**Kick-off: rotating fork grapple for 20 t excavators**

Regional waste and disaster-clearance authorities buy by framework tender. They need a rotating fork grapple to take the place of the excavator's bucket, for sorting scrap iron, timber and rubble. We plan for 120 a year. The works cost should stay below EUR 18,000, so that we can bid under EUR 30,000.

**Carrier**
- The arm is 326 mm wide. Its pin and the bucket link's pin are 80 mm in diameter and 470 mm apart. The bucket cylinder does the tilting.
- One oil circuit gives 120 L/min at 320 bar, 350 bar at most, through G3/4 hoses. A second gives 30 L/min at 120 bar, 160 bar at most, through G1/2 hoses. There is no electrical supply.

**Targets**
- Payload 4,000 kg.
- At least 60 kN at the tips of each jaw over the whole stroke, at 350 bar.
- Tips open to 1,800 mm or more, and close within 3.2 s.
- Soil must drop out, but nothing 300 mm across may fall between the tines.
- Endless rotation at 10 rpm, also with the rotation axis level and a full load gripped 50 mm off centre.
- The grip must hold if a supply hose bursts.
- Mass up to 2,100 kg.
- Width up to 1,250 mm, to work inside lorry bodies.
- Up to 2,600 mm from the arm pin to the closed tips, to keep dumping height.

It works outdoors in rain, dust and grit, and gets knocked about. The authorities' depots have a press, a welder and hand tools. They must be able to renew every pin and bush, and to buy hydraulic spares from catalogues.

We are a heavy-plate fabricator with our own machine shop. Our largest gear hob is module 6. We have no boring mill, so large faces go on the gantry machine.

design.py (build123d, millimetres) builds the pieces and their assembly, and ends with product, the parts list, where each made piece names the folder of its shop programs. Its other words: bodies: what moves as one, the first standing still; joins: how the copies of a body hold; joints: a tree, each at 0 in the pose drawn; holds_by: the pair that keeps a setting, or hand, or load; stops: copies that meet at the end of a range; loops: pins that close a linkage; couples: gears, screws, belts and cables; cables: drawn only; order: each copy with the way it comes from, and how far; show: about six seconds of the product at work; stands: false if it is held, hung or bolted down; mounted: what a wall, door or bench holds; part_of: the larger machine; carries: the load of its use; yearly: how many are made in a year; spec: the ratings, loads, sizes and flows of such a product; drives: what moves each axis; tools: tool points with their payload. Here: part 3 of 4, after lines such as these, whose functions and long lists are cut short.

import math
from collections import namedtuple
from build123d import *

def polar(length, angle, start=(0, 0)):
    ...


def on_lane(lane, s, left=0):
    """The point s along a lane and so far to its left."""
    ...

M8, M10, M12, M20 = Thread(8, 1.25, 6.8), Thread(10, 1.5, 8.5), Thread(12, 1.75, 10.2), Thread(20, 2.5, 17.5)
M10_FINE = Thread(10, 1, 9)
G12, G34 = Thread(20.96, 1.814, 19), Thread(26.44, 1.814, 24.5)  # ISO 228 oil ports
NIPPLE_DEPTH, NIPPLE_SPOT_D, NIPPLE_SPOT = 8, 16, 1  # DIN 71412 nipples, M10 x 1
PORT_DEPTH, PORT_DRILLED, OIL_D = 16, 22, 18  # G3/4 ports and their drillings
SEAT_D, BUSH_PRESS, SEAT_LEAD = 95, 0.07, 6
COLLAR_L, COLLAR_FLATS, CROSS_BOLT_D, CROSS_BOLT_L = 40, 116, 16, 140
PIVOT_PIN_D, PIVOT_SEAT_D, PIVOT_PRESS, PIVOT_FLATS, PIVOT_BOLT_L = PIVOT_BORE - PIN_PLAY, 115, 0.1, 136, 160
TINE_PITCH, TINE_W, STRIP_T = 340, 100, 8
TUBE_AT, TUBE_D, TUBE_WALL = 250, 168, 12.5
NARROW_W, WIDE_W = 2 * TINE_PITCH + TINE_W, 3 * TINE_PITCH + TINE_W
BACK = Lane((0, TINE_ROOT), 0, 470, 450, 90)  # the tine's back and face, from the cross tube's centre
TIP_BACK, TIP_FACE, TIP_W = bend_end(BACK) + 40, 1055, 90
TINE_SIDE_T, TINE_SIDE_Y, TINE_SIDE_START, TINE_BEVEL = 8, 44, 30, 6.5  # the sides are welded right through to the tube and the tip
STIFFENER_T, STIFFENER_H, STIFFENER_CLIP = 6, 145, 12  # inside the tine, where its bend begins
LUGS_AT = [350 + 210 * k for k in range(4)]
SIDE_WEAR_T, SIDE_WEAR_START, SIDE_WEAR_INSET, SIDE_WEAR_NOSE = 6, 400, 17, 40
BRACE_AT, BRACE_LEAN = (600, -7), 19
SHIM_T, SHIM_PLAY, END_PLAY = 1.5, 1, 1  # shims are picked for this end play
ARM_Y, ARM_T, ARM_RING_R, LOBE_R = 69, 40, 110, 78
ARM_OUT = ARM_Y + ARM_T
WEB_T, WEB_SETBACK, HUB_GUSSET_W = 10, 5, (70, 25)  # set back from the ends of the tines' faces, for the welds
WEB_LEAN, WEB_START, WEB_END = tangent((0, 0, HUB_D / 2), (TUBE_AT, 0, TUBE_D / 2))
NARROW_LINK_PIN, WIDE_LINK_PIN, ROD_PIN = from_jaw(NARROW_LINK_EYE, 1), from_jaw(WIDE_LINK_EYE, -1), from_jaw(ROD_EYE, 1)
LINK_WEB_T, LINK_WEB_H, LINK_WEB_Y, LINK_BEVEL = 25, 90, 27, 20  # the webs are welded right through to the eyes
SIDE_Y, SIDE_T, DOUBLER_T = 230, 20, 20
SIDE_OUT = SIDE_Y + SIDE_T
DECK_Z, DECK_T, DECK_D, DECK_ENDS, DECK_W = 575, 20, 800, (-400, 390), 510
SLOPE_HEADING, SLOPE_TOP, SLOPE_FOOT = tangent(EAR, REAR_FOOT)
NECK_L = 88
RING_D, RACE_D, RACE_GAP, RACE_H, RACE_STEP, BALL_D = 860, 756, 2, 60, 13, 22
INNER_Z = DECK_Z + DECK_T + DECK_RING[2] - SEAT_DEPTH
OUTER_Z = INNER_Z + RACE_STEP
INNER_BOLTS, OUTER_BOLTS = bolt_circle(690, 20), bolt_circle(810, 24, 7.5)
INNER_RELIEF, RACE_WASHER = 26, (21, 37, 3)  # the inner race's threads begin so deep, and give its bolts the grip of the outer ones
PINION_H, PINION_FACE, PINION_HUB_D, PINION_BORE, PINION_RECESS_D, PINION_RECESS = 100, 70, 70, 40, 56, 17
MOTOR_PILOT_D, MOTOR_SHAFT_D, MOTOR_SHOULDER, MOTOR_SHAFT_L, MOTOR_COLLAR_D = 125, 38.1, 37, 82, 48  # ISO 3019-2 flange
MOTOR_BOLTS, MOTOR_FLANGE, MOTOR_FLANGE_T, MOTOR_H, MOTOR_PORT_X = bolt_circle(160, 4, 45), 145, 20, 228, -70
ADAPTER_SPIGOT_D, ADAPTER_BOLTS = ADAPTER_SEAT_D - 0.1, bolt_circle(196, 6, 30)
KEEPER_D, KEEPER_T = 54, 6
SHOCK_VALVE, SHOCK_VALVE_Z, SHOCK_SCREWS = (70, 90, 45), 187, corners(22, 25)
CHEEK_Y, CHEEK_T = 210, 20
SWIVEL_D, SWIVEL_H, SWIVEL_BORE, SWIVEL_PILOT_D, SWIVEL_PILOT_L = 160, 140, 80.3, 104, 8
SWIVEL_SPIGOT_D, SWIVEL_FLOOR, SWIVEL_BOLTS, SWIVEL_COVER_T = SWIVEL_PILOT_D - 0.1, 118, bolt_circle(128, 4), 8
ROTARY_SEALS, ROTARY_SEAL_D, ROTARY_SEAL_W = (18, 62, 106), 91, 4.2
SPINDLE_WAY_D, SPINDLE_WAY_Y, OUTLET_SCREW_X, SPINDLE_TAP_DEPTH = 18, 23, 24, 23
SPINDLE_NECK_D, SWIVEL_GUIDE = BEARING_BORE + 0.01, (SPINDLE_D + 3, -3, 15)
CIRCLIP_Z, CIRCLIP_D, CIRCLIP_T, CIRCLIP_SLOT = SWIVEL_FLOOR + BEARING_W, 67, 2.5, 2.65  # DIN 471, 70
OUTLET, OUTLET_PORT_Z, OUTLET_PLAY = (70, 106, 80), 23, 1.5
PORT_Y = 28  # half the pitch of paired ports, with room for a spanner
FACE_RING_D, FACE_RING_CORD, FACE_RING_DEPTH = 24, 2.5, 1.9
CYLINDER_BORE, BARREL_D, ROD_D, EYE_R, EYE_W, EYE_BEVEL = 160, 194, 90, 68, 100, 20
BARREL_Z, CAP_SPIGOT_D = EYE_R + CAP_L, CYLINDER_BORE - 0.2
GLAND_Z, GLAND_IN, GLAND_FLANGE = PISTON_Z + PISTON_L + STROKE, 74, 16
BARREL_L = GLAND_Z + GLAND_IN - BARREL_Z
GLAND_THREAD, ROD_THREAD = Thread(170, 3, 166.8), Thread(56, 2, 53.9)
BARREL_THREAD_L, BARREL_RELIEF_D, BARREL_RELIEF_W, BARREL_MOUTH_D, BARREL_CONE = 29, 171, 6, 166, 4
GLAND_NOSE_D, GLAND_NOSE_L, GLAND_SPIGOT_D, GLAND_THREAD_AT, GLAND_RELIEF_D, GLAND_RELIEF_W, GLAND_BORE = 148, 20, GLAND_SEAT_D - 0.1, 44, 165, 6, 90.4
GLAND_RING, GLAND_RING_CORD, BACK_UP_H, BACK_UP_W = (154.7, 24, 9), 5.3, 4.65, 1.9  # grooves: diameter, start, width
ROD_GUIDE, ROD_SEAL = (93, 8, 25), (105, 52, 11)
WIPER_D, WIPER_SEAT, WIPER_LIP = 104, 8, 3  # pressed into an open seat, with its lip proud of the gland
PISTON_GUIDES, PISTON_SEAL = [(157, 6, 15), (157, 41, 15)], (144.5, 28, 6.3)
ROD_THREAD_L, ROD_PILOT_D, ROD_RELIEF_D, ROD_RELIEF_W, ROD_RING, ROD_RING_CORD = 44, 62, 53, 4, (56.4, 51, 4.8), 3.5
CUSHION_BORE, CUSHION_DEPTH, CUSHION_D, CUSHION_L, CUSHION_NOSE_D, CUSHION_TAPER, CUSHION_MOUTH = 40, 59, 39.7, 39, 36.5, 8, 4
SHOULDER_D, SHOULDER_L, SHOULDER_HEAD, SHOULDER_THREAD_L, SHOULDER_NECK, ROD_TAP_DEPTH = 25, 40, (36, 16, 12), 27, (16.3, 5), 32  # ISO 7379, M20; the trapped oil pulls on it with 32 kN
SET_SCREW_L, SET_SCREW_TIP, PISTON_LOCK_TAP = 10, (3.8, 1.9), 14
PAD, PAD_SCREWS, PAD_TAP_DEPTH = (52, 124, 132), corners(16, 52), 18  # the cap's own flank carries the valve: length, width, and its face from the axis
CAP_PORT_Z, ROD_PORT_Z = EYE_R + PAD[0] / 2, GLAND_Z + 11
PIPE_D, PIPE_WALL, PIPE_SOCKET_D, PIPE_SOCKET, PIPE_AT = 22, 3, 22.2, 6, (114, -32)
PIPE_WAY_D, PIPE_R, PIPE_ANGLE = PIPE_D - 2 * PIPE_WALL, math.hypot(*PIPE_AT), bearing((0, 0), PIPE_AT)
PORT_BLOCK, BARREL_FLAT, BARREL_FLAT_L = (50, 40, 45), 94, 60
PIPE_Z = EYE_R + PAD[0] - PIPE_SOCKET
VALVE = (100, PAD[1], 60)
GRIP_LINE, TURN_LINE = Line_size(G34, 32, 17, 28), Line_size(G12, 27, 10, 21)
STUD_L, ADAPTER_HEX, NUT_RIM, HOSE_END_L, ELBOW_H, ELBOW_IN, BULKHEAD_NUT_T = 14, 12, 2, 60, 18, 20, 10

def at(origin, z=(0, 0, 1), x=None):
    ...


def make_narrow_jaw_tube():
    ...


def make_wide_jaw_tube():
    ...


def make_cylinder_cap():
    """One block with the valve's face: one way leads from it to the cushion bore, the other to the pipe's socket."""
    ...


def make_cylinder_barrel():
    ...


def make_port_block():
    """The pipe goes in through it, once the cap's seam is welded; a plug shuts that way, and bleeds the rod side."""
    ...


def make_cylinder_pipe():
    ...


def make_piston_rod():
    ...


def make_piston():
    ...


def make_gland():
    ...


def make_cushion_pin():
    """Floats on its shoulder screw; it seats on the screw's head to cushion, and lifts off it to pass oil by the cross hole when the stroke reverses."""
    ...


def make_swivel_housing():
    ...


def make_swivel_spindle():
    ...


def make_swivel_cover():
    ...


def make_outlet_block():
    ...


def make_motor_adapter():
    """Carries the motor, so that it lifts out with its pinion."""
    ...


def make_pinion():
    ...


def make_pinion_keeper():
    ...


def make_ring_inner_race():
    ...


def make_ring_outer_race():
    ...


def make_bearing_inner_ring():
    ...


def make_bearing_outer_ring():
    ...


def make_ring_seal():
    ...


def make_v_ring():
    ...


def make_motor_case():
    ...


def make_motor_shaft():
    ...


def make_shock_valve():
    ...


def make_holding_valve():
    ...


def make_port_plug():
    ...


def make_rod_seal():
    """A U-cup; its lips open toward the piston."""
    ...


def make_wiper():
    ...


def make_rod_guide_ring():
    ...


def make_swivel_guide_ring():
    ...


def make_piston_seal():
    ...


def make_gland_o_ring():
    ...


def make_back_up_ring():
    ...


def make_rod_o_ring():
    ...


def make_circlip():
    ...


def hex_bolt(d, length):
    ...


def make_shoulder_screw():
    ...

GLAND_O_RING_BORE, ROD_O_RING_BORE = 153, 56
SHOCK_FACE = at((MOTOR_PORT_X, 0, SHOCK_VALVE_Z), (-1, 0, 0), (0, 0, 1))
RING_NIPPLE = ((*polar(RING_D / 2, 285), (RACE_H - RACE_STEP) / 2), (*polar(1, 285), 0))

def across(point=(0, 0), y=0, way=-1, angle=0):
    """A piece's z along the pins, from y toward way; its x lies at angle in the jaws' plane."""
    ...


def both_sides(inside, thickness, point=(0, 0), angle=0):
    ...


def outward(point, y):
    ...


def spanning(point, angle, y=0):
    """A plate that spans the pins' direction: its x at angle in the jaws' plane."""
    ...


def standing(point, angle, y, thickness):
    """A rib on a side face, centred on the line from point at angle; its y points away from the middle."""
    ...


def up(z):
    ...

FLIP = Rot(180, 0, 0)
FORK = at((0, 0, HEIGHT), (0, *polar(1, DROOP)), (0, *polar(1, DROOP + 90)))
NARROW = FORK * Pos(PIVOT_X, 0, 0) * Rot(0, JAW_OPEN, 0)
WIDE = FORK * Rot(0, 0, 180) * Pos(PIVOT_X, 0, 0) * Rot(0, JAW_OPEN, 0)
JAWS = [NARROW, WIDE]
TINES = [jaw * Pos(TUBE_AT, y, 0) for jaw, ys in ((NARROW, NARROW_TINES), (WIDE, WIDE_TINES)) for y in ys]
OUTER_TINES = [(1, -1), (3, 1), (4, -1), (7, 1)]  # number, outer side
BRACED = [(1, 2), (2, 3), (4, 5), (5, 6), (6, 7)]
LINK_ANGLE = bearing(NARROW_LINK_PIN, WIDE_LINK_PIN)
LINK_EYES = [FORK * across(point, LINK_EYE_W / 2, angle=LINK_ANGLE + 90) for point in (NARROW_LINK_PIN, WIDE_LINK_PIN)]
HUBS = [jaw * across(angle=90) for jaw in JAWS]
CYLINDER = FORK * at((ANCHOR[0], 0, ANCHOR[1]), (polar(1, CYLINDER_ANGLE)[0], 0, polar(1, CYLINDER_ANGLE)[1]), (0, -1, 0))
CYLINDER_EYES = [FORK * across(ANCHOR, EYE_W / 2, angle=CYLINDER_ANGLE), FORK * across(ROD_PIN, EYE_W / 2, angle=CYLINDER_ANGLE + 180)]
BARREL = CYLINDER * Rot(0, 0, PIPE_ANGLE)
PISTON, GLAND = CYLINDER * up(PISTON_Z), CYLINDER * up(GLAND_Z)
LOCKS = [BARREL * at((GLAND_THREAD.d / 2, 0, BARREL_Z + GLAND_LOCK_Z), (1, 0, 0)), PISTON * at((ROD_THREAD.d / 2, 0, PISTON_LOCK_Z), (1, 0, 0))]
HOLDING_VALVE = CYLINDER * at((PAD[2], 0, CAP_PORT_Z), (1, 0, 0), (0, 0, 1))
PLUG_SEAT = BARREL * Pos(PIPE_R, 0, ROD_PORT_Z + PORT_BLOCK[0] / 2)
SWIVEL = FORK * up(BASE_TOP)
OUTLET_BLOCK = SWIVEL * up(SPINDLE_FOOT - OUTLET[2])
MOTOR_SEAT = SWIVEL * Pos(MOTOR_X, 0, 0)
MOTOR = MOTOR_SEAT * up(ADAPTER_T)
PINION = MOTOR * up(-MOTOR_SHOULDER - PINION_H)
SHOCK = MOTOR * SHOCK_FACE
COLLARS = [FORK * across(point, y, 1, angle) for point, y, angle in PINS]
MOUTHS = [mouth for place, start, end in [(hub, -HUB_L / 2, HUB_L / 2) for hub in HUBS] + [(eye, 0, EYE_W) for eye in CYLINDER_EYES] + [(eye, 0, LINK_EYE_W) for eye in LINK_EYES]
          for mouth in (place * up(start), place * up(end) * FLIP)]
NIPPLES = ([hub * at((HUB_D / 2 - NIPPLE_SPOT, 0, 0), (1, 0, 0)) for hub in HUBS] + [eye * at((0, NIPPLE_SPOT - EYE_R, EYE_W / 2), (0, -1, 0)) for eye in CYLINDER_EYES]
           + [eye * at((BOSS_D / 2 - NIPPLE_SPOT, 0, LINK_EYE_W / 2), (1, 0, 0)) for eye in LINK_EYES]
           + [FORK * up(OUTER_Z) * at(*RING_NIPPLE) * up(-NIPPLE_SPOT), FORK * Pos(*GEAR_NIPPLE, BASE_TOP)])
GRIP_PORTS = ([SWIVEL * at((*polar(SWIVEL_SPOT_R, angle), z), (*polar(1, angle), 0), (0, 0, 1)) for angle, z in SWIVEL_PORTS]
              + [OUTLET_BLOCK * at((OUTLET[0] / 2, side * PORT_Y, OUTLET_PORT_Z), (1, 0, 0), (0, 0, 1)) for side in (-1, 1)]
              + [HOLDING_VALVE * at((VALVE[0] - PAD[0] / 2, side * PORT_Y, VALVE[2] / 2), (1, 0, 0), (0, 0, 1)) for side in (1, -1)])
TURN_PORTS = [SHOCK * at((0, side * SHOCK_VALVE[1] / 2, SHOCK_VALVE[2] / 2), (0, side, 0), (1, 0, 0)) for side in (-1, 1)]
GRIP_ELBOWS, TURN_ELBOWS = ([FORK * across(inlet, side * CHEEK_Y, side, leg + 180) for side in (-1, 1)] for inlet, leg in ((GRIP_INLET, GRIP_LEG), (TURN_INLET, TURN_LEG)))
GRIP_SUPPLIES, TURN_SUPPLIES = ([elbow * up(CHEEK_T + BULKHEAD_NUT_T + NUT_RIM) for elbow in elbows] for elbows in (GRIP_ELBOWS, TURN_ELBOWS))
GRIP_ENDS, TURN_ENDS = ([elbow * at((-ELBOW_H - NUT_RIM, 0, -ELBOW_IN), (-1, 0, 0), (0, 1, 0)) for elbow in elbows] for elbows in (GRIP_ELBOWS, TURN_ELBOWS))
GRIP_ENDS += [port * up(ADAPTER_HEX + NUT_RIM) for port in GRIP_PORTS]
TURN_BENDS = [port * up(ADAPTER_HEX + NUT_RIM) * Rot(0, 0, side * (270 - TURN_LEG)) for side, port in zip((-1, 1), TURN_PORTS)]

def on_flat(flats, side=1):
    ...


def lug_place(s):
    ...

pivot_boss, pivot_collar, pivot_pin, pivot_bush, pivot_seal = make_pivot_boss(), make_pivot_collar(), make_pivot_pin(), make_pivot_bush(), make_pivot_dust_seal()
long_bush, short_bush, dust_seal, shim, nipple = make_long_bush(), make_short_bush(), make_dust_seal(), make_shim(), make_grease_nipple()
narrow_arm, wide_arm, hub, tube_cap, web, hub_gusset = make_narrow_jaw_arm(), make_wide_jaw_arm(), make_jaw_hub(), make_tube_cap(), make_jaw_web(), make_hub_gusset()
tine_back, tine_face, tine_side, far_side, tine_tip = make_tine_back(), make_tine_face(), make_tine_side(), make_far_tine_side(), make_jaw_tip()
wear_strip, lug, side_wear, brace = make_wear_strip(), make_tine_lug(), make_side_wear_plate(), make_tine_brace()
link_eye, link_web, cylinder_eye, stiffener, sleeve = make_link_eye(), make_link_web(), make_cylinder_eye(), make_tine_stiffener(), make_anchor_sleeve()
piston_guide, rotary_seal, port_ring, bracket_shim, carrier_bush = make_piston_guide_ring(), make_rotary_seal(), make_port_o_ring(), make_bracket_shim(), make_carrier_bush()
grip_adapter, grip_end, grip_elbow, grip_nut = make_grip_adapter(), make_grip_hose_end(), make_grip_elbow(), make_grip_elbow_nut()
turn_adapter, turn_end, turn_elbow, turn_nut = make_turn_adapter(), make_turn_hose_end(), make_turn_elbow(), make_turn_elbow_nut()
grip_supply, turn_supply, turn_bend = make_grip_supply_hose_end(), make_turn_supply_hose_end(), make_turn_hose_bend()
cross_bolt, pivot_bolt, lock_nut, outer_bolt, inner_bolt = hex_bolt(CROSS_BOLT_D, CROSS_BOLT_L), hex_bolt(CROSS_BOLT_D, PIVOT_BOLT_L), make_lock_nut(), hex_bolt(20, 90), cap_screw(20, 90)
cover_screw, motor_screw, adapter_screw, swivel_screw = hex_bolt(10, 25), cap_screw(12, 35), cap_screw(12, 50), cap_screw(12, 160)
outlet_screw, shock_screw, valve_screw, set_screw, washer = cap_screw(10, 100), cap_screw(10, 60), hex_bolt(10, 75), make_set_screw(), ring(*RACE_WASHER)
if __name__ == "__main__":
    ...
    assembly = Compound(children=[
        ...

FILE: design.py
        *[place * on_flat(COLLAR_FLATS) * cross_bolt for place in COLLARS[2:]],  # Cross bolt
        *[place * on_flat(PIVOT_FLATS, -1) * lock_nut for place in COLLARS[:2]],  # Lock nut
        *[place * on_flat(COLLAR_FLATS, -1) * lock_nut for place in COLLARS[2:]],  # Lock nut
        *[place * up(SEAT_LEAD) * pivot_bush for place in MOUTHS[:4]],  # Pivot bush
        *[place * up(SEAT_LEAD) * long_bush for place in MOUTHS[4:8:2]],  # Long bush
        *[place * up(SEAT_LEAD) * short_bush for place in MOUTHS[8:]],  # Short bush
        *[place * up(SEAT_LEAD) * FLIP * pivot_seal for place in MOUTHS[:4]],  # Pivot dust seal
        *[place * up(SEAT_LEAD) * FLIP * dust_seal for place in MOUTHS[4:]],  # Dust seal
        *[place * up(-SHIM_T - END_PLAY / 4) * shim for place in MOUTHS[:4]],  # Shim
        *[place * nipple for place in NIPPLES],  # Grease nipple
        *[NARROW * place * narrow_arm for place in both_sides(ARM_Y, ARM_T)],  # Narrow jaw arm
        *[WIDE * place * wide_arm for place in both_sides(ARM_Y, ARM_T)],  # Wide jaw arm
        *[place * hub for place in HUBS],  # Jaw hub
        NARROW * across((TUBE_AT, 0), NARROW_W / 2) * make_narrow_jaw_tube(),  # Narrow jaw tube-1
        WIDE * across((TUBE_AT, 0), WIDE_W / 2) * make_wide_jaw_tube(),  # Wide jaw tube-1
        *[jaw * place * tube_cap for jaw, wide in zip(JAWS, (NARROW_W, WIDE_W)) for place in outward((TUBE_AT, 0), wide / 2)],  # Tube cap
        *[jaw * spanning(WEB_START, WEB_LEAN) * up(-WEB_T) * web for jaw in JAWS],  # Jaw web
        *[jaw * standing(polar(WEB_T / 2, WEB_LEAN - 90, WEB_START), WEB_LEAN, y, WEB_T) * hub_gusset for jaw in JAWS for y in (-ARM_OUT, ARM_OUT)],  # Hub gusset
        *[tine * across() * tine_back for tine in TINES],  # Tine back
        *[tine * across() * tine_face for tine in TINES],  # Tine face
        *[tine * across(y=TINE_SIDE_T - TINE_SIDE_Y) * tine_side for tine in TINES],  # Tine side
        *[tine * across(y=TINE_SIDE_Y) * far_side for tine in TINES],  # Far tine side
        *[tine * spanning(on_lane(BACK, BACK.lead - STIFFENER_T, -STRIP_T), -90) * stiffener for tine in TINES],  # Tine stiffener
        *[tine * across(y=TIP_W / 2) * tine_tip for tine in TINES],  # Jaw tip
        *[tine * across() * wear_strip for tine in TINES],  # Wear strip
        *[tine * lug_place(s) * lug for tine in TINES for s in LUGS_AT],  # Tine lug
        *[TINES[k - 1] * both_sides(TINE_SIDE_Y, SIDE_WEAR_T)[side > 0] * side_wear for k, side in OUTER_TINES],  # Side wear plate
        *[TINES[k - 1] * spanning(BRACE_AT, -BRACE_LEAN, TINE_PITCH / 2) * Rot(0, 0, 90) * brace for k, _ in BRACED],  # Tine brace
        *[place * link_eye for place in LINK_EYES],  # Link eye
        *[FORK * across(NARROW_LINK_PIN, side * LINK_WEB_Y, side, LINK_ANGLE) * link_web for side in (-1, 1)],  # Link web
        *[place * cylinder_eye for place in CYLINDER_EYES],  # Cylinder eye
        CYLINDER * up(EYE_R) * make_cylinder_cap(),  # Cylinder cap-1
        BARREL * up(BARREL_Z) * make_cylinder_barrel(),  # Cylinder barrel-1
        BARREL * at((BARREL_FLAT, 0, ROD_PORT_Z), (1, 0, 0), (0, 0, 1)) * make_port_block(),  # Port block-1
        BARREL * Pos(PIPE_R, 0, PIPE_Z) * make_cylinder_pipe(),  # Cylinder pipe-1
        PLUG_SEAT * make_port_plug(),  # Port plug-1
        GLAND * make_gland(),  # Gland-1
        GLAND * up(GLAND_RING[1] + (GLAND_RING[2] - BACK_UP_W) / 2) * make_gland_o_ring(),  # Gland O-ring-1
        GLAND * up(GLAND_RING[1] + GLAND_RING[2] - BACK_UP_W) * make_back_up_ring(),  # Gland seal back-up ring-1
        *[place * set_screw for place in LOCKS],  # Set screw
        GLAND * up(ROD_GUIDE[1] + 0.1) * make_rod_guide_ring(),  # Rod guide ring-1
        GLAND * up(ROD_SEAL[1] + 0.1) * make_rod_seal(),  # Rod seal-1
        GLAND * up(GLAND_IN + GLAND_FLANGE - WIPER_SEAT) * make_wiper(),  # Wiper-1
        PISTON * make_piston_rod(),  # Piston rod-1
        PISTON * make_piston(),  # Piston-1
        PISTON * up(ROD_RING[1] + ROD_RING[2] / 2) * make_rod_o_ring(),  # Rod O-ring-1
        *[PISTON * up(start + 0.1) * piston_guide for _, start, _ in PISTON_GUIDES],  # Piston guide ring
        PISTON * up(PISTON_SEAL[1] + 0.1) * make_piston_seal(),  # Piston seal-1
        PISTON * up(-CUSHION_L) * make_cushion_pin(),  # Cushion pin-1
        PISTON * FLIP * make_shoulder_screw(),  # Cushion screw-1
        HOLDING_VALVE * make_holding_valve(),  # Holding valve-1
        *[HOLDING_VALVE * Pos(x, y, VALVE[2]) * valve_screw for x, y in PAD_SCREWS],  # Holding valve screw
        *[HOLDING_VALVE * Pos(0, y, -FACE_RING_DEPTH / 2) * port_ring for y in (0, -PIPE_AT[1])],  # Port O-ring
        *[OUTLET_BLOCK * Pos(0, side * SPINDLE_WAY_Y, OUTLET[2] - FACE_RING_DEPTH / 2) * port_ring for side in (-1, 1)],  # Port O-ring
        FORK * up(INNER_Z) * make_ring_inner_race(),  # Slewing ring inner race-1
        FORK * up(OUTER_Z) * make_ring_outer_race(),  # Slewing ring outer race-1
        FORK * up(OUTER_Z) * make_ring_seal(),  # Ring seal-1
        FORK * up(DECK_Z + DECK_T + NECK_L) * make_v_ring(),  # V-ring-1
        *[FORK * Pos(x, y, OUTER_Z - RACE_WASHER[2]) * washer for x, y in OUTER_BOLTS],  # Outer race washer
        *[FORK * Pos(x, y, OUTER_Z - RACE_WASHER[2]) * FLIP * outer_bolt for x, y in OUTER_BOLTS],  # Outer race bolt
        *[FORK * Pos(x, y, DECK_Z - RACE_WASHER[2]) * washer for x, y in INNER_BOLTS],  # Inner race washer
        *[FORK * Pos(x, y, DECK_Z - RACE_WASHER[2]) * FLIP * inner_bolt for x, y in INNER_BOLTS],  # Inner race bolt
        MOTOR_SEAT * make_motor_adapter(),  # Motor adapter-1

        *[MOTOR * Pos(x, y, 0) * adapter_screw for x, y in ADAPTER_BOLTS],  # Motor adapter screw
        MOTOR * make_motor_case(),  # Slewing motor-1
        MOTOR * make_motor_shaft(),  # Slewing motor shaft-1
        *[MOTOR * Pos(x, y, MOTOR_FLANGE_T) * motor_screw for x, y in MOTOR_BOLTS],  # Motor screw
        PINION * make_pinion(),  # Pinion-1
        PINION * up(PINION_RECESS - KEEPER_T) * make_pinion_keeper(),  # Pinion keeper-1
        PINION * up(PINION_RECESS - KEEPER_T) * FLIP * hex_bolt(12, 30),  # Keeper screw-1
        SHOCK * make_shock_valve(),  # Shock valve-1
        *[SHOCK * Pos(x, y, SHOCK_VALVE[2]) * shock_screw for x, y in SHOCK_SCREWS],  # Shock valve screw
        SWIVEL * make_swivel_housing(),  # Swivel housing-1
        SWIVEL * make_swivel_spindle(),  # Swivel spindle-1
        *[SWIVEL * up(z - ROTARY_SEAL_W / 2 + 0.1) * rotary_seal for z in ROTARY_SEALS],  # Rotary seal
        SWIVEL * up(SWIVEL_GUIDE[1] + 0.1) * make_swivel_guide_ring(),  # Swivel guide ring-1
        SWIVEL * up(SWIVEL_FLOOR) * make_bearing_inner_ring(),  # Swivel bearing inner ring-1
        SWIVEL * up(SWIVEL_FLOOR) * make_bearing_outer_ring(),  # Swivel bearing outer ring-1
        SWIVEL * up(CIRCLIP_Z + 0.05) * make_circlip(),  # Swivel circlip-1
        SWIVEL * up(SWIVEL_H) * make_swivel_cover(),  # Swivel cover-1
        *[SWIVEL * Pos(x, y, SWIVEL_H + SWIVEL_COVER_T) * swivel_screw for x, y in SWIVEL_BOLTS],  # Swivel screw
        OUTLET_BLOCK * make_outlet_block(),  # Outlet block-1
        *[OUTLET_BLOCK * Pos(side * OUTLET_SCREW_X, 0, 0) * FLIP * outlet_screw for side in (-1, 1)],  # Outlet screw
        *[place * grip_elbow for place in GRIP_ELBOWS],  # Grip elbow
        *[place * turn_elbow for place in TURN_ELBOWS],  # Turn elbow
        *[place * up(CHEEK_T) * grip_nut for place in GRIP_ELBOWS],  # Grip elbow nut
        *[place * up(CHEEK_T) * turn_nut for place in TURN_ELBOWS],  # Turn elbow nut
        *[place * grip_adapter for place in GRIP_PORTS],  # Grip adapter
        *[place * turn_adapter for place in TURN_PORTS],  # Turn adapter
        *[place * grip_end for place in GRIP_ENDS],  # Grip hose end
        *[place * turn_end for place in TURN_ENDS],  # Turn hose end
        *[place * turn_bend for place in TURN_BENDS],  # Turn hose bend
        *[place * grip_supply for place in GRIP_SUPPLIES],  # Grip supply hose end
        *[place * turn_supply for place in TURN_SUPPLIES],  # Turn supply hose end
    ])


# ---------------------------------------------------------------- the product
BLACK = "#242322 paint"
HIGH_TENSILE, JAW_STEEL, MILD, WEAR_STEEL = "structural steel S355", "structural steel S690QL", "mild steel S235", "wear steel 450 HB"
PIN_STEEL, CASE_STEEL, C45 = "alloy steel 42CrMo4", "case-hardening steel 16MnCr5", "steel C45"  # 42CrMo4 is bought quenched and tempered


def world(place, point=(0, 0, 0)):
    return [round(v, 3) for v in (place * Pos(*point)).position]


def way(place, direction):
    return [round(b - a, 6) for a, b in zip(place.position, (place * Pos(*Vector(*direction).normalized())).position)]


def named(piece, *numbers):
    return [f"{piece}-{n}" for n in numbers or (1,)]


def every(piece, last, first=1):
    return named(piece, *range(first, last + 1))


def thread(size, male, start, end):
    return {"male": male, "d": size.d, "pitch": size.pitch, "from": list(start), "to": list(end)}


def made(material, finish=BLACK, threads=None):
    return {"material": material, "finish": finish, **({"threads": threads} if threads else {})}


def bought(name, material, finish, grams, threads=None):
    return {"bought": name, "material": material, "finish": finish, "grams": grams, **({"threads": threads} if threads else {})}


def screw(name):
    return {"bought": name, "finish": "blackened steel"}


def fittings(use, size, line, grams):
    size_of, stud = line.thread, CHEEK_T + BULKHEAD_NUT_T + STUD_L
    nut = thread(size_of, False, (0, 0, 0), (0, 0, STUD_L - NUT_RIM))
    return {
        f"{use} elbow": bought(f"hydraulic bulkhead elbow {size}, 400 bar", "steel", "zinc steel", 4 * grams,
                               [thread(size_of, True, (0, 0, 0), (0, 0, stud)), thread(size_of, True, (-ELBOW_H, 0, -ELBOW_IN), (-ELBOW_H - STUD_L, 0, -ELBOW_IN))]),
        f"{use} elbow nut": bought(f"bulkhead lock nut {size}", "steel", "brass", grams / 2, [thread(size_of, False, (0, 0, 0), (0, 0, BULKHEAD_NUT_T))]),
        f"{use} adapter": bought(f"hydraulic straight adapter {size} with captive seal, 400 bar", "steel", "zinc steel", 1.5 * grams,
                                 [thread(size_of, True, (0, 0, 0), (0, 0, -STUD_L)), thread(size_of, True, (0, 0, ADAPTER_HEX), (0, 0, ADAPTER_HEX + STUD_L))]),
        f"{use} hose end": bought(f"crimped hose end, {size} swivel nut, 400 bar", "steel", "zinc steel", 2.5 * grams, [nut]),
        f"{use} supply hose end": bought(f"crimped hose end with long stem, {size} swivel nut, 400 bar", "steel", "zinc steel", 4 * grams, [nut]),
    }


MADE = {
    **{name: made(HIGH_TENSILE) for name in (
        "Bracket base", "Base seat ring", "Cheek", "Bracket end plate", "Bracket rear plate", "Cheek gusset", "Bracket boss", "Bracket spacer", "Pin boss", "Pin collar", "Pivot boss", "Pivot collar",
        "Deck", "Deck seat ring", "Neck", "Side plate", "Side rib", "Ear wrap", "End wall", "Anchor lug", "Anchor sleeve", "Lifting eye", "Guard wedge", "Narrow jaw stop", "Wide jaw stop",
        "Wide jaw arm", "Narrow jaw tube", "Tube cap", "Jaw web", "Hub gusset", "Tine stiffener", "Tine brace",
        "Link eye", "Link web", "Cylinder eye", "Cylinder cap", "Port block", "Cylinder pipe")},
    **{name: made(JAW_STEEL) for name in ("Narrow jaw arm", "Jaw hub", "Wide jaw tube")},
    **{name: made(WEAR_STEEL) for name in ("Side reinforcement", "Tine back", "Tine face", "Tine side", "Far tine side", "Jaw tip", "Wear strip", "Tine lug", "Side wear plate")},
    **{name: made(PIN_STEEL, "blackened steel") for name in ("Pivot pin", "Body pin", "Lever pin", "Bracket pin")},
    **{name: made(CASE_STEEL, "steel") for name in ("Pivot bush", "Long bush", "Short bush", "Pinion")},
    **{name: made(MILD) for name in ("Service cover", "Swivel cover")},
    **{name: made("stainless steel 304", "steel") for name in ("Shim", "Bracket shim")},
    "Pinion keeper": made(HIGH_TENSILE, "zinc steel"),
    "Cylinder barrel": made(HIGH_TENSILE, threads=[thread(GLAND_THREAD, False, (0, 0, BARREL_L - BARREL_THREAD_L), (0, 0, BARREL_L))]),
    "Gland": made(C45, "blackened steel", [thread(GLAND_THREAD, True, (0, 0, GLAND_THREAD_AT), (0, 0, GLAND_IN - GLAND_RELIEF_W))]),
    "Piston rod": made(C45, "chrome", [thread(ROD_THREAD, True, (0, 0, 0), (0, 0, ROD_THREAD_L - ROD_RELIEF_W))]),
    "Piston": made(C45, "steel", [thread(ROD_THREAD, False, (0, 0, 0), (0, 0, ROD_THREAD_L))]),
    "Cushion pin": made(C45, "steel"),
    "Swivel housing": made(C45),
    "Swivel spindle": made(PIN_STEEL, "chrome"),
    "Outlet block": made(C45, "zinc steel"),
    "Motor adapter": made(HIGH_TENSILE),
}
RING_UNIT = "four-point ball slewing ring 860 x 614 x 73, internal gear module 6, 104 teeth"
MOTOR_UNIT = "orbital hydraulic motor 630 cm3, 1020 N m at 120 bar, 47 rpm, 38.1 mm shaft with 17 splines, high-pressure shaft seal"
BEARING_UNIT = "deep groove ball bearing 6814-2RS, 70 x 90 x 10"
BOUGHT = {
    "Carrier arm bush": bought("hardened steel bush 80 x 95 x 90, in the excavator's arm", "steel", "steel", 1450),
    "Slewing ring inner race": bought(RING_UNIT, "steel", BLACK, 58000, [thread(M20, False, (x, y, INNER_RELIEF), (x, y, RACE_H)) for x, y in INNER_BOLTS]),
    "Slewing ring outer race": bought(RING_UNIT, "steel", BLACK, 53500,
                                      [thread(M10_FINE, False, world(at(*RING_NIPPLE) * up(-NIPPLE_SPOT)), world(at(*RING_NIPPLE) * up(-NIPPLE_SPOT - NIPPLE_DEPTH)))]),
    "Ring seal": bought("slewing ring lip seal 754 mm, NBR", "rubber NBR", "black rubber", 80),
    "V-ring": bought("V-ring seal 170, NBR", "rubber NBR", "black rubber", 95),
    "Slewing motor": bought(MOTOR_UNIT, "cast iron", BLACK, 22000, [thread(M10, False, world(SHOCK_FACE, (x, y, 0)), world(SHOCK_FACE, (x, y, -18))) for x, y in SHOCK_SCREWS]),
    "Slewing motor shaft": bought(MOTOR_UNIT, "steel", "steel", 2000, [thread(M12, False, (0, 0, -MOTOR_SHOULDER - MOTOR_SHAFT_L), (0, 0, 26 - MOTOR_SHOULDER - MOTOR_SHAFT_L))]),
    "Shock valve": bought("twin crossover shock valve 160 bar, 40 L/min, G1/2, motor flange with seals", "steel", "zinc steel", 2200,
                          [thread(G12, False, (0, s * SHOCK_VALVE[1] / 2, SHOCK_VALVE[2] / 2), (0, s * (SHOCK_VALVE[1] / 2 - PORT_DEPTH), SHOCK_VALVE[2] / 2)) for s in (-1, 1)]),
    "Holding valve": bought("double counterbalance holding valve 350 bar, 200 L/min, G3/4, flanged", "steel", "zinc steel", 5300,
                            [thread(G34, False, (VALVE[0] - PAD[0] / 2, s * PORT_Y, VALVE[2] / 2), (VALVE[0] - PAD[0] / 2 - PORT_DEPTH, s * PORT_Y, VALVE[2] / 2)) for s in (-1, 1)]),
    **fittings("Grip", "G3/4", GRIP_LINE, 100),
    **fittings("Turn", "G1/2", TURN_LINE, 64),
    "Turn hose bend": bought("crimped hose end, 90 degree swept, G1/2 swivel nut, 400 bar", "steel", "zinc steel", 230, [thread(G12, False, (0, 0, 0), (0, 0, STUD_L - NUT_RIM))]),
    "Port plug": bought("screw plug G3/4 with captive seal, hexagon socket 12, 400 bar", "steel", "zinc steel", 75, [thread(G34, True, (0, 0, 0), (0, 0, -STUD_L))]),
    "Grease nipple": bought("grease nipple M10x1, DIN 71412 A, straight", "zinc steel", "zinc steel", 6.1, [thread(M10_FINE, True, (0, 0, -5.5), (0, 0, 0))]),
    "Dust seal": bought("pin dust seal 80 x 95 x 5, polyurethane", "polyurethane rubber", "black rubber", 14),
    "Pivot dust seal": bought("pin dust seal 100 x 115 x 5, polyurethane", "polyurethane rubber", "black rubber", 17),
    "Rod seal": bought("U-cup rod seal 90 x 105 x 11, polyurethane, 400 bar", "polyurethane rubber", "blue", 22),
    "Wiper": bought("press-in rod wiper seal 90 x 104 x 8/11, polyurethane in a steel case", "polyurethane rubber", "black rubber", 45),
    "Rod guide ring": {**bought("split guide band 90 x 93 x 25, fabric-reinforced phenolic", "phenolic laminate", "#8a6a3a plastic", 14), "flexible": True},
    "Piston guide ring": {**bought("split guide band 157 x 160 x 15, fabric-reinforced phenolic", "phenolic laminate", "#8a6a3a plastic", 14), "flexible": True},
    "Swivel guide ring": {**bought("split guide band 80 x 83 x 15, PTFE and bronze", "PTFE", "#8a6a3a plastic", 18), "flexible": True},
    "Swivel bearing inner ring": bought(BEARING_UNIT, "steel", "steel", 70),
    "Swivel bearing outer ring": bought(BEARING_UNIT, "steel", "steel", 65),
    "Piston seal": bought("piston seal 160 x 144.5 x 6.3, PTFE on NBR, 400 bar", "rubber NBR", "black rubber", 38),
    "Rotary seal": bought("rotary union seal 80 x 91 x 4.2, PTFE on NBR, 400 bar", "rubber NBR", "black rubber", 10),
    "Gland O-ring": {"bought": f"ORING {GLAND_O_RING_BORE}x{GLAND_RING_CORD}", "material": "rubber NBR"},
    "Gland seal back-up ring": bought("back-up ring for O-ring 153 x 5.3, section 4.65 x 1.9, NBR 90", "rubber NBR", "black rubber", 4),
    "Rod O-ring": {"bought": f"ORING {ROD_O_RING_BORE}x{ROD_RING_CORD}", "material": "rubber NBR"},
    "Port O-ring": {"bought": "ORING 19x2.5", "material": "rubber NBR"},
    "Swivel circlip": {**bought("shaft circlip DIN 471 70 x 2.5, groove 67 x 2.65", "spring steel", "blackened spring steel", 22), "flexible": True},
    "Cushion screw": bought("shoulder screw 25 x 40, M20, ISO 7379, 12.9", "alloy steel 12.9", "blackened steel", 330, [thread(M20, True, (0, 0, -SHOULDER_NECK[1]), (0, 0, -SHOULDER_THREAD_L))]),
    "Set screw": bought("set screw with brass tip M8 x 10, socket 4", "steel", "blackened steel", 2.4, [thread(M8, True, (0, 0, SET_SCREW_TIP[1]), (0, 0, SET_SCREW_L))]),
    # Hexagon bolts are 10.9 and cap screws 12.9; all that have no lock nut go in with thread lock. The ring's washers are 300 HV and lie on bare steel.
    "Cross bolt": screw("ISO4017 M16x140"), "Pivot cross bolt": screw("ISO4017 M16x160"), "Lock nut": screw("ISO7040 M16"), "Cover screw with thread lock": screw("ISO4017 M10x25"),
    "Outer race bolt": screw("ISO4017 M20x90"), "Outer race washer": screw("ISO7089 M20"), "Inner race bolt": screw("ISO4762 M20x90"), "Inner race washer": screw("ISO7089 M20"),
    "Motor screw": screw("ISO4762 M12x35"), "Motor adapter screw": screw("ISO4762 M12x50"), "Keeper screw": screw("ISO4017 M12x30"),
    "Swivel screw": screw("ISO4762 M12x160"), "Outlet screw": screw("ISO4762 M10x100"), "Shock valve screw": screw("ISO4762 M10x60"), "Holding valve screw": screw("ISO4017 M10x75"),
}

# Assembly. Welds are 8 mm MAG fillets, 5 mm along the tines and round the port block. Wear plate, S690QL and the rod are preheated; S690QL is welded to itself with wire of its own strength.
# The anchor lugs have 6 mm fillets along the deck, clear of the ring's washers; the ear wrap is welded to the deck from both sides, before the side plates go on.
# A tine's sides are welded right through their bevels to the cross tube, with an 8 mm fillet over that and round the ends of its strips: 140 MPa in the throats with 70 kN on one tip.
# The hubs, the link's webs, the barrel and its eye are welded through their bevels, with a fillet over that; the rod is friction welded to its eye over its whole section.
# The wide jaw's arms are welded to its tube through their bevels too, before its tines go on. The narrow jaw's arms have 12 mm fillets round its tube on their outer faces.
JOINS = []
NEAR, FAR, UP, DOWN = (0, -1, 0), (0, 1, 0), (0, 0, 1), (0, 0, -1)
DUST_SEALS, CROSS_BOLTS = every("Pivot dust seal", 4) + every("Dust seal", 8), every("Pivot cross bolt", 2) + every("Cross bolt", 6)


def put(copies, place=None, direction=UP, travel=150, weld=(), press=()):
    """One step of the order, with the joins that it makes."""
    copies = [copies] if isinstance(copies, str) else copies
    JOINS.extend([copy, other, kind] for kind, others in (("weld", weld), ("press", press)) for copy in copies for other in others)
    return {"put": copies, **({"from": way(place, direction), "travel": travel} if place else {})}


def welded(copy, *others):
    JOINS.extend([copy, other, "weld"] for other in others)


def flat_way(angle):
    x, z = polar(1, angle)
    return (x, 0, z)


def bushed(seat, mouths, bushes, nipple):
    steps = [put(bush_copy, MOUTHS[k], DOWN, 120, press=[seat]) for k, bush_copy in zip(mouths, bushes)]
    steps += [put(DUST_SEALS[k], MOUTHS[k], DOWN, 20, press=[seat]) for k in mouths]
    return steps + [put(f"Grease nipple-{nipple}", NIPPLES[nipple - 1], UP, 20)]


def pinned(pin_copy, k):
    place = COLLARS[k - 1]
    return [put(pin_copy, place, DOWN, 620), put(CROSS_BOLTS[k - 1], place, (1, 0, 0), 175), put(f"Lock nut-{k}", place, (-1, 0, 0), 40)]


def tine_group(k):
    tine, back, face, sides, tip, wear = TINES[k - 1], f"Tine back-{k}", f"Tine face-{k}", [f"Tine side-{k}", f"Far tine side-{k}"], f"Jaw tip-{k}", f"Wear strip-{k}"
    steps = [put(back), put(sides, tine, (-1, 0, -1), 300, weld=[back]), put(f"Tine stiffener-{k}", tine, DOWN, 200, weld=[back, *sides]),
             put(face, tine, (-1, 0, -1), 300, weld=sides), put(tip, tine, NEAR, 120, weld=[back, face, *sides]),
             put(wear, tine, (-1, 0, -1), 300, weld=[face, tip])]
    steps += [put(f"Tine lug-{4 * k - 3 + n}", tine * lug_place(s), (0, 1, 0), 40, weld=[wear]) for n, s in enumerate(LUGS_AT)]
    steps += [put(f"Side wear plate-{n}", tine, (0, side, 0), 40, weld=[sides[side > 0]]) for n, (number, side) in enumerate(OUTER_TINES, 1) if number == k]
    return {"group": f"tine {k}", "steps": steps}


def tine_on(k, tube, direction, travel):
    welded(tube, f"Tine side-{k}", f"Far tine side-{k}", f"Tine back-{k}", f"Tine face-{k}")
    return put(f"@tine {k}", TINES[k - 1], direction, travel)


def brace_on(n, direction):
    near, far = BRACED[n - 1]
    welded(f"Tine brace-{n}", f"Far tine side-{near}", f"Tine side-{far}")
    return put(f"Tine brace-{n}", TINES[near - 1], direction, 300)


def jaw_root(n, name):
    jaw, tube, hub_copy, arms = JAWS[n - 1], f"{name} jaw tube-1", f"Jaw hub-{n}", named(f"{name} jaw arm", 1, 2)
    return [put(arms[0], jaw, NEAR, 700, weld=[tube]), put(arms[1], jaw, FAR, 700, weld=[tube]), put(hub_copy, jaw, NEAR, 450, weld=arms), put(f"Jaw web-{n}", jaw, DOWN, 300, weld=[*arms, hub_copy, tube]),
            put(f"Hub gusset-{2 * n - 1}", jaw, NEAR, 700, weld=[arms[0], hub_copy, tube]), put(f"Hub gusset-{2 * n}", jaw, FAR, 700, weld=[arms[1], hub_copy, tube])]


def capped(n, name):
    return [put(f"Tube cap-{2 * n - 1 + k}", JAWS[n - 1], side, 40, weld=[f"{name} jaw tube-1"]) for k, side in enumerate((NEAR, FAR))]


def hose_port(use, adapter_number, end, port):
    return [put(f"{use} adapter-{adapter_number}", port, UP, 30), put(end, port, UP, 25)]


def inlet(use, elbows):
    return [step for k, elbow in enumerate(elbows, 1) for step in (
        put(f"{use} elbow-{k}", elbow, DOWN, 60), put(f"{use} elbow nut-{k}", elbow, UP, 40), put(f"{use} supply hose end-{k}", elbow, UP, 25),
        led([f"{use} hose end-{k}"], elbow, (-25, 0, 0), (0, 0, -70), (400, 0, 0)))]


def opened(copies, gripping=None):
    JOINS.extend([copy, gripping, "press"] for copy in copies if gripping)
    return {"put": copies, "in_place": "opened"}


def led(copies, place, *moves):
    return {"put": copies, "path": [[round(math.hypot(*move) * v, 3) for v in way(place, move)] for move in moves]}


CHEEKS, SIDES = named("Cheek", 1, 2), named("Side plate", 1, 2)
GROUPS = {
    "bracket": [
        put("Bracket base-1"), put("Base seat ring-1", FORK, DOWN, 50, weld=["Bracket base-1"]), put(CHEEKS, FORK, UP, 100, weld=["Bracket base-1"]),
        put("Bracket end plate-1", FORK, (1, 0, 0), 60, weld=[*CHEEKS, "Bracket base-1"]), put("Bracket rear plate-1", FORK, (-1, 0, 0), 200, weld=[*CHEEKS, "Bracket base-1"]),
        put(named("Bracket boss", 1, 2), FORK, NEAR, 60, weld=CHEEKS[:1]), put(named("Pin collar", 5, 6), FORK, FAR, 60, weld=CHEEKS[1:]),
        put(named("Bracket spacer", 1, 3), FORK, UP, 200, weld=CHEEKS[:1]), put(named("Bracket spacer", 2, 4), FORK, UP, 200, weld=CHEEKS[1:]),
        put(named("Cheek gusset", 1, 2), FORK, NEAR, 220, weld=[CHEEKS[0], "Bracket base-1"]), put(named("Cheek gusset", 3, 4), FORK, FAR, 220, weld=[CHEEKS[1], "Bracket base-1"])],
    "body": [
        put("Deck-1"), put(["Deck seat ring-1", "Neck-1"], FORK, UP, 100, weld=["Deck-1"]), put(named("Anchor lug", 1, 2), FORK, DOWN, 100, weld=["Deck-1"]),
        put("Anchor sleeve-1", FORK, NEAR, 60, weld=["Anchor lug-1"]), put("Anchor sleeve-2", FORK, FAR, 60, weld=["Anchor lug-2"]),
        put("Ear wrap-1", FORK, (-1, 0, 0.3), 300, weld=["Deck-1", *named("Anchor lug", 1, 2)]),
        *[step for k, (side, plate, ending) in enumerate(zip((NEAR, FAR), SIDES, ("boss", "collar")), 1) for step in (
            {"group": f"side {k}", "steps": [put(plate), put(f"Side reinforcement-{k}", FORK, DOWN, 250, weld=[plate])]}, put(f"@side {k}", FORK, side, 200),
            put(named("Side rib", 2 * k - 1, 2 * k), FORK, side, 200, weld=[plate, "Deck-1"]), put([*every(f"Pivot {ending}", 2), f"Pin {ending}-1"], FORK, side, 150, weld=[plate]),
            put(f"Lifting eye-{k}", FORK, side, 200, weld=[plate]), put([f"Narrow jaw stop-{k}", f"Wide jaw stop-{3 - k}"], FORK, side, 200, weld=[plate]))],
        put("End wall-1", FORK, (1, 0, 0), 80, weld=[*SIDES, "Deck-1"]), put("Guard wedge-1", FORK, NEAR, 200, weld=SIDES[:1])],
    "narrow jaw": [
        *map(tine_group, (1, 2, 3)), put("Narrow jaw tube-1"), tine_on(2, "Narrow jaw tube-1", (1, 0, 0), 150), *jaw_root(1, "Narrow"),
        put(named("Pin boss", 2, 3), FORK, NEAR, 350, weld=["Narrow jaw arm-1"]), put(named("Pin collar", 2, 3), FORK, FAR, 350, weld=["Narrow jaw arm-2"]),
        put("Pin boss-5", FORK, UP, 150, weld=["Narrow jaw arm-1"]), put("Pin boss-6", FORK, UP, 150, weld=["Narrow jaw arm-2"]),
        brace_on(1, NEAR), tine_on(1, "Narrow jaw tube-1", NEAR, 150), brace_on(2, FAR), tine_on(3, "Narrow jaw tube-1", FAR, 150), *capped(1, "Narrow"),
        *bushed("Jaw hub-1", (0, 1), named("Pivot bush", 1, 2), 1)],
    "wide jaw": [
        *map(tine_group, (4, 5, 6, 7)), put("Wide jaw tube-1"), *jaw_root(2, "Wide"),
        put("Pin boss-4", FORK, NEAR, 500, weld=["Wide jaw arm-2"]), put("Pin collar-4", FORK, FAR, 500, weld=["Wide jaw arm-1"]),
        tine_on(5, "Wide jaw tube-1", (1, 0, 0), 150), brace_on(4, FAR), tine_on(6, "Wide jaw tube-1", FAR, 500),
        brace_on(3, NEAR), tine_on(4, "Wide jaw tube-1", NEAR, 150), brace_on(5, FAR), tine_on(7, "Wide jaw tube-1", FAR, 150), *capped(2, "Wide"),
        *bushed("Jaw hub-2", (2, 3), named("Pivot bush", 3, 4), 2)],
    "link": [
        put(named("Link eye", 1, 2)), put("Link web-1", FORK, NEAR, 80, weld=named("Link eye", 1, 2)), put("Link web-2", FORK, FAR, 80, weld=named("Link eye", 1, 2)),
        *bushed("Link eye-1", (8, 9), named("Short bush", 1, 2), 5), *bushed("Link eye-2", (10, 11), named("Short bush", 3, 4), 6)],
    "barrel": [
        put("Cylinder barrel-1"), put("Port block-1", BARREL, (1, 0, 0), 60, weld=["Cylinder barrel-1"]),  # the barrel is then bored, threaded and honed
        put("Cylinder cap-1", CYLINDER, DOWN, 50, weld=["Cylinder barrel-1"]), put("Cylinder eye-1", CYLINDER, DOWN, 50, weld=["Cylinder cap-1"]),
        put("Cylinder pipe-1", CYLINDER, UP, 450, weld=["Cylinder cap-1", "Port block-1"]), put("Port plug-1", CYLINDER, UP, 30),
        *bushed("Cylinder eye-1", (4, 5), ["Long bush-1"], 3)],
    "gland": [put("Gland-1"), opened(["Rod guide ring-1", "Rod seal-1"]), put("Wiper-1", GLAND, UP, 20, press=["Gland-1"]), opened(["Gland seal back-up ring-1", "Gland O-ring-1"], "Gland-1")],
    "swivel": [
        put("Swivel housing-1"), opened([*every("Rotary seal", 3), "Swivel guide ring-1"]), put("Swivel spindle-1", SWIVEL, DOWN, 160),
        put(["Swivel bearing inner ring-1", "Swivel bearing outer ring-1"], SWIVEL, UP, 40), put("Swivel circlip-1", SWIVEL, UP, 40)],
}
JOINS.append(["Swivel bearing inner ring-1", "Swivel spindle-1", "press"])
JOINS.append(["Ring seal-1", "Slewing ring inner race-1", "glue"])
welded("Anchor sleeve-1", SIDES[0])
welded("Anchor sleeve-2", SIDES[1])
welded("Deck-1", *SIDES)
welded("Ear wrap-1", *SIDES)
GROUPS["rod"] = [
    put("Piston rod-1"), put("Cylinder eye-2", CYLINDER, UP, 50, weld=["Piston rod-1"]), *bushed("Cylinder eye-2", (6, 7), ["Long bush-2"], 4),
    {"group": "gland", "steps": GROUPS.pop("gland")}, put("@gland", CYLINDER, DOWN, 450), opened(["Rod O-ring-1"], "Piston rod-1"),
    put("Piston-1", CYLINDER, DOWN, 80), put("Set screw-2", LOCKS[1], UP, 60), opened([*named("Piston guide ring", 1, 2), "Piston seal-1"]),
    put("Cushion pin-1", CYLINDER, DOWN, 50), put("Cushion screw-1", CYLINDER, DOWN, 80)]


def group(name, *steps):
    return {"group": name, "steps": list(steps) or GROUPS[name]}


ORDER = [
    group("bracket"), put("@bracket"),
    put(["Slewing ring inner race-1", "Slewing ring outer race-1"], FORK, DOWN, 120), opened(["Ring seal-1"]),
    put(every("Outer race washer", 24), FORK, DOWN, 40), put(every("Outer race bolt", 24), FORK, DOWN, 120), *[put(f"Grease nipple-{k}", NIPPLES[k - 1], UP, 20) for k in (7, 8)],
    group("body", *GROUPS["body"], put("V-ring-1", FORK, UP, 40, press=["Neck-1"])), put("@body", FORK, DOWN, 120),
    *[step for piece in ("Inner race washer", "Inner race bolt") for step in (
        *[led([copy for copy, (_, y) in zip(every(piece, 20), INNER_BOLTS) if side * y > SIDE_OUT], FORK, (0, 0, -110), (0, side * 300, 0)) for side in (-1, 1)],
        led([copy for copy, (_, y) in zip(every(piece, 20), INNER_BOLTS) if abs(y) < SIDE_Y], FORK, (0, 0, -250), (900, 0, 0)))],
    group("drive", put("Motor adapter-1"), put(["Slewing motor-1", "Slewing motor shaft-1"], MOTOR, UP, 130), put(every("Motor screw", 4), MOTOR, UP, 260),
          put("Pinion-1", MOTOR, DOWN, 100), put("Pinion keeper-1", MOTOR, DOWN, 40), put("Keeper screw-1", MOTOR, DOWN, 50)),
    put("@drive", MOTOR, UP, 650), put(every("Motor adapter screw", 6), MOTOR, UP, 260),
    group("swivel"), put("@swivel", SWIVEL, UP, 650), put("Swivel cover-1", SWIVEL, UP, 300), put(every("Swivel screw", 4), SWIVEL, UP, 300),
    group("outlet", put("Outlet block-1"), put(named("Port O-ring", 3, 4), SWIVEL, UP, 20)), put("@outlet", SWIVEL, DOWN, 750), put(named("Outlet screw", 1, 2), SWIVEL, DOWN, 110),
    *[step for k in range(4) for step in hose_port("Grip", k + 1, f"Grip hose end-{k + 3}", GRIP_PORTS[k])],
    put("Shock valve-1", SHOCK, UP, 40), put(every("Shock valve screw", 4), SHOCK, UP, 70),
    *[step for k in range(2) for step in hose_port("Turn", k + 1, f"Turn hose bend-{k + 1}", TURN_PORTS[k])],
    *inlet("Grip", GRIP_ELBOWS), *inlet("Turn", TURN_ELBOWS),
    group("cylinder", group("barrel"), put("@barrel"), group("rod"), put("@rod", CYLINDER, UP, 480), put("Set screw-1", LOCKS[0], UP, 20),
          put(named("Port O-ring", 1, 2), HOLDING_VALVE, UP, 20), put("Holding valve-1", HOLDING_VALVE, UP, 40), put(every("Holding valve screw", 4), HOLDING_VALVE, UP, 90),
          *[step for k in (4, 5) for step in hose_port("Grip", k + 1, f"Grip hose end-{k + 3}", GRIP_PORTS[k])]),
    group("driven jaw", group("narrow jaw"), put("@narrow jaw"), put("@cylinder", CYLINDER, DOWN, 200), *pinned("Lever pin-1", 4)),
    put("@driven jaw", FORK, flat_way(SLOPE_HEADING), 1000), put(named("Shim", 1, 2), FORK, DOWN, 200), *pinned("Pivot pin-1", 1), *pinned("Body pin-1", 3),
    group("linked jaw", group("wide jaw"), put("@wide jaw"), group("link"), put("@link", FORK, (1, 0, 0), 200), *pinned("Lever pin-3", 6)),
    put("@linked jaw", FORK, DOWN, 700), put(named("Shim", 3, 4), FORK, DOWN, 200), *pinned("Pivot pin-2", 2), *pinned("Lever pin-2", 5),
    *[step for k, side in enumerate((NEAR, FAR)) for step in (put(f"Service cover-{k + 1}", FORK, side, 200), put(every("Cover screw with thread lock", 6 * k + 6, 6 * k + 1), FORK, side, 40))],
    put(named("Carrier arm bush", 1, 2), FORK, UP, 200), put(every("Bracket shim", 2), FORK, UP, 200), *pinned("Bracket pin-1", 7), *pinned("Bracket pin-2", 8),
]


def members(steps):
    return [copy for step in steps for copy in (members(step["steps"]) if "group" in step else step["put"]) if not copy.startswith("@")]


def pin_set(pin_copy, k):
    return [pin_copy, CROSS_BOLTS[k - 1], f"Lock nut-{k}"]


GLAND_SET = ["Gland-1", "Rod guide ring-1", "Rod seal-1", "Wiper-1", "Gland O-ring-1", "Gland seal back-up ring-1"]
BODIES = {
    "carrier": named("Carrier arm bush", 1, 2),
    "bracket": [*members(GROUPS["bracket"]), *pin_set("Bracket pin-1", 7), *pin_set("Bracket pin-2", 8), "Slewing ring outer race-1", *named("Grease nipple", 7, 8), *every("Outer race bolt", 24),
                *every("Outer race washer", 24), "Motor adapter-1", *every("Motor adapter screw", 6), "Slewing motor-1", *every("Motor screw", 4), "Shock valve-1", *every("Shock valve screw", 4), "Swivel housing-1", *every("Rotary seal", 3), "Swivel guide ring-1",
                "Swivel bearing outer ring-1", *every("Bracket shim", 2), *every("Turn hose bend", 2), *every("Turn hose end", 2), *every("Grip hose end", 4), "Swivel cover-1", *every("Swivel screw", 4),
                *[copy for use in ("Grip", "Turn") for copy in (*every(f"{use} elbow", 2), *every(f"{use} elbow nut", 2), *every(f"{use} adapter", 2), *every(f"{use} supply hose end", 2))]],
    "pinion": ["Slewing motor shaft-1", "Pinion-1", "Pinion keeper-1", "Keeper screw-1"],
    "body": [*members(GROUPS["body"]), "V-ring-1", "Ring seal-1", "Slewing ring inner race-1", *every("Inner race bolt", 20), *every("Inner race washer", 20),
             *pin_set("Pivot pin-1", 1), *pin_set("Pivot pin-2", 2), *pin_set("Body pin-1", 3), *every("Shim", 4),
             *every("Service cover", 2), *every("Cover screw with thread lock", 12), "Swivel spindle-1", "Swivel bearing inner ring-1", "Swivel circlip-1", "Outlet block-1", *named("Outlet screw", 1, 2), *named("Port O-ring", 3, 4),
             *named("Grip adapter", 3, 4), *named("Grip hose end", 5, 6)],
    "narrow jaw": [*members(GROUPS["narrow jaw"]), *pin_set("Lever pin-1", 4), *pin_set("Lever pin-2", 5)],
    "wide jaw": [*members(GROUPS["wide jaw"]), *pin_set("Lever pin-3", 6)],
    "link": members(GROUPS["link"]),
    "barrel": [*members(GROUPS["barrel"]), *GLAND_SET, "Set screw-1", "Holding valve-1", *every("Holding valve screw", 4), *named("Port O-ring", 1, 2), *named("Grip adapter", 5, 6), *named("Grip hose end", 7, 8)],
    "rod": [copy for copy in members(GROUPS["rod"]) if copy not in GLAND_SET],
}


def on_pin(point):
    return {"at": world(FORK, (point[0], 0, point[1])), "axis": way(FORK, FAR)}


def hose(line, *ways):
    """Through (body, place) after place, each along its z."""
    return {"d": line.hose, "finish": "black rubber", "through": [[body, world(place), way(place, UP)] for body, place in ways]}


def leaving(end, stem=0):
    return end * up(HOSE_END_L + stem)


def entering(end):
    return leaving(end) * FLIP


def bends(place, *turns):
    """Places along arcs that follow each other, every 30 degrees or less; each turn is a radius and the direction, in the fork's frame, in which it ends."""
    places = []
    for radius, direction in turns:
        start, before, after = place.position, Vector(*way(place, UP)), Vector(*way(FORK, direction))
        angle, inward = before.get_angle(after), (after - before * after.dot(before)).normalized()
        count = math.ceil(round(angle) / 30)
        for turned in (math.radians(angle * (k + 1) / count) for k in range(count)):
            place = at(start + (before * math.sin(turned) + inward * (1 - math.cos(turned))) * radius, before * math.cos(turned) + inward * math.sin(turned))
            places.append(place)
    return places


def body_hose(outlet, valve, lead, across_to):
    """A half circle from the outlet block, over the rod's lever, and back along the side plate to the valve; a lead lets it pass outside the other."""
    port = (FORK.inverse() * outlet).position
    aside = (0, HOSE_RETURN_Y - port.Y, across_to - port.Z)
    radius = math.hypot(*aside) / 2
    places = [leaving(outlet), *[leaving(outlet, lead)] * bool(lead), *bends(leaving(outlet, lead), (radius, aside), (radius, (-1, 0, 0)))]
    return hose(GRIP_LINE, *[("body", place) for place in places], ("barrel", entering(valve)))


def sweeping(start, end):
    """The ends and the middle of one even bend."""
    before, after, chord = Vector(*way(start, UP)), Vector(*way(end, UP)), end.position - start.position
    pull = chord.length / math.cos(math.radians(before.get_angle(after)) / 4) ** 2
    return start, at(start.position + chord / 2 + (before - after) * pull / 8, chord * 6 - (before + after) * pull), end


def fixed_hose(line, *places):
    return hose(line, *[("bracket", place) for place in places])
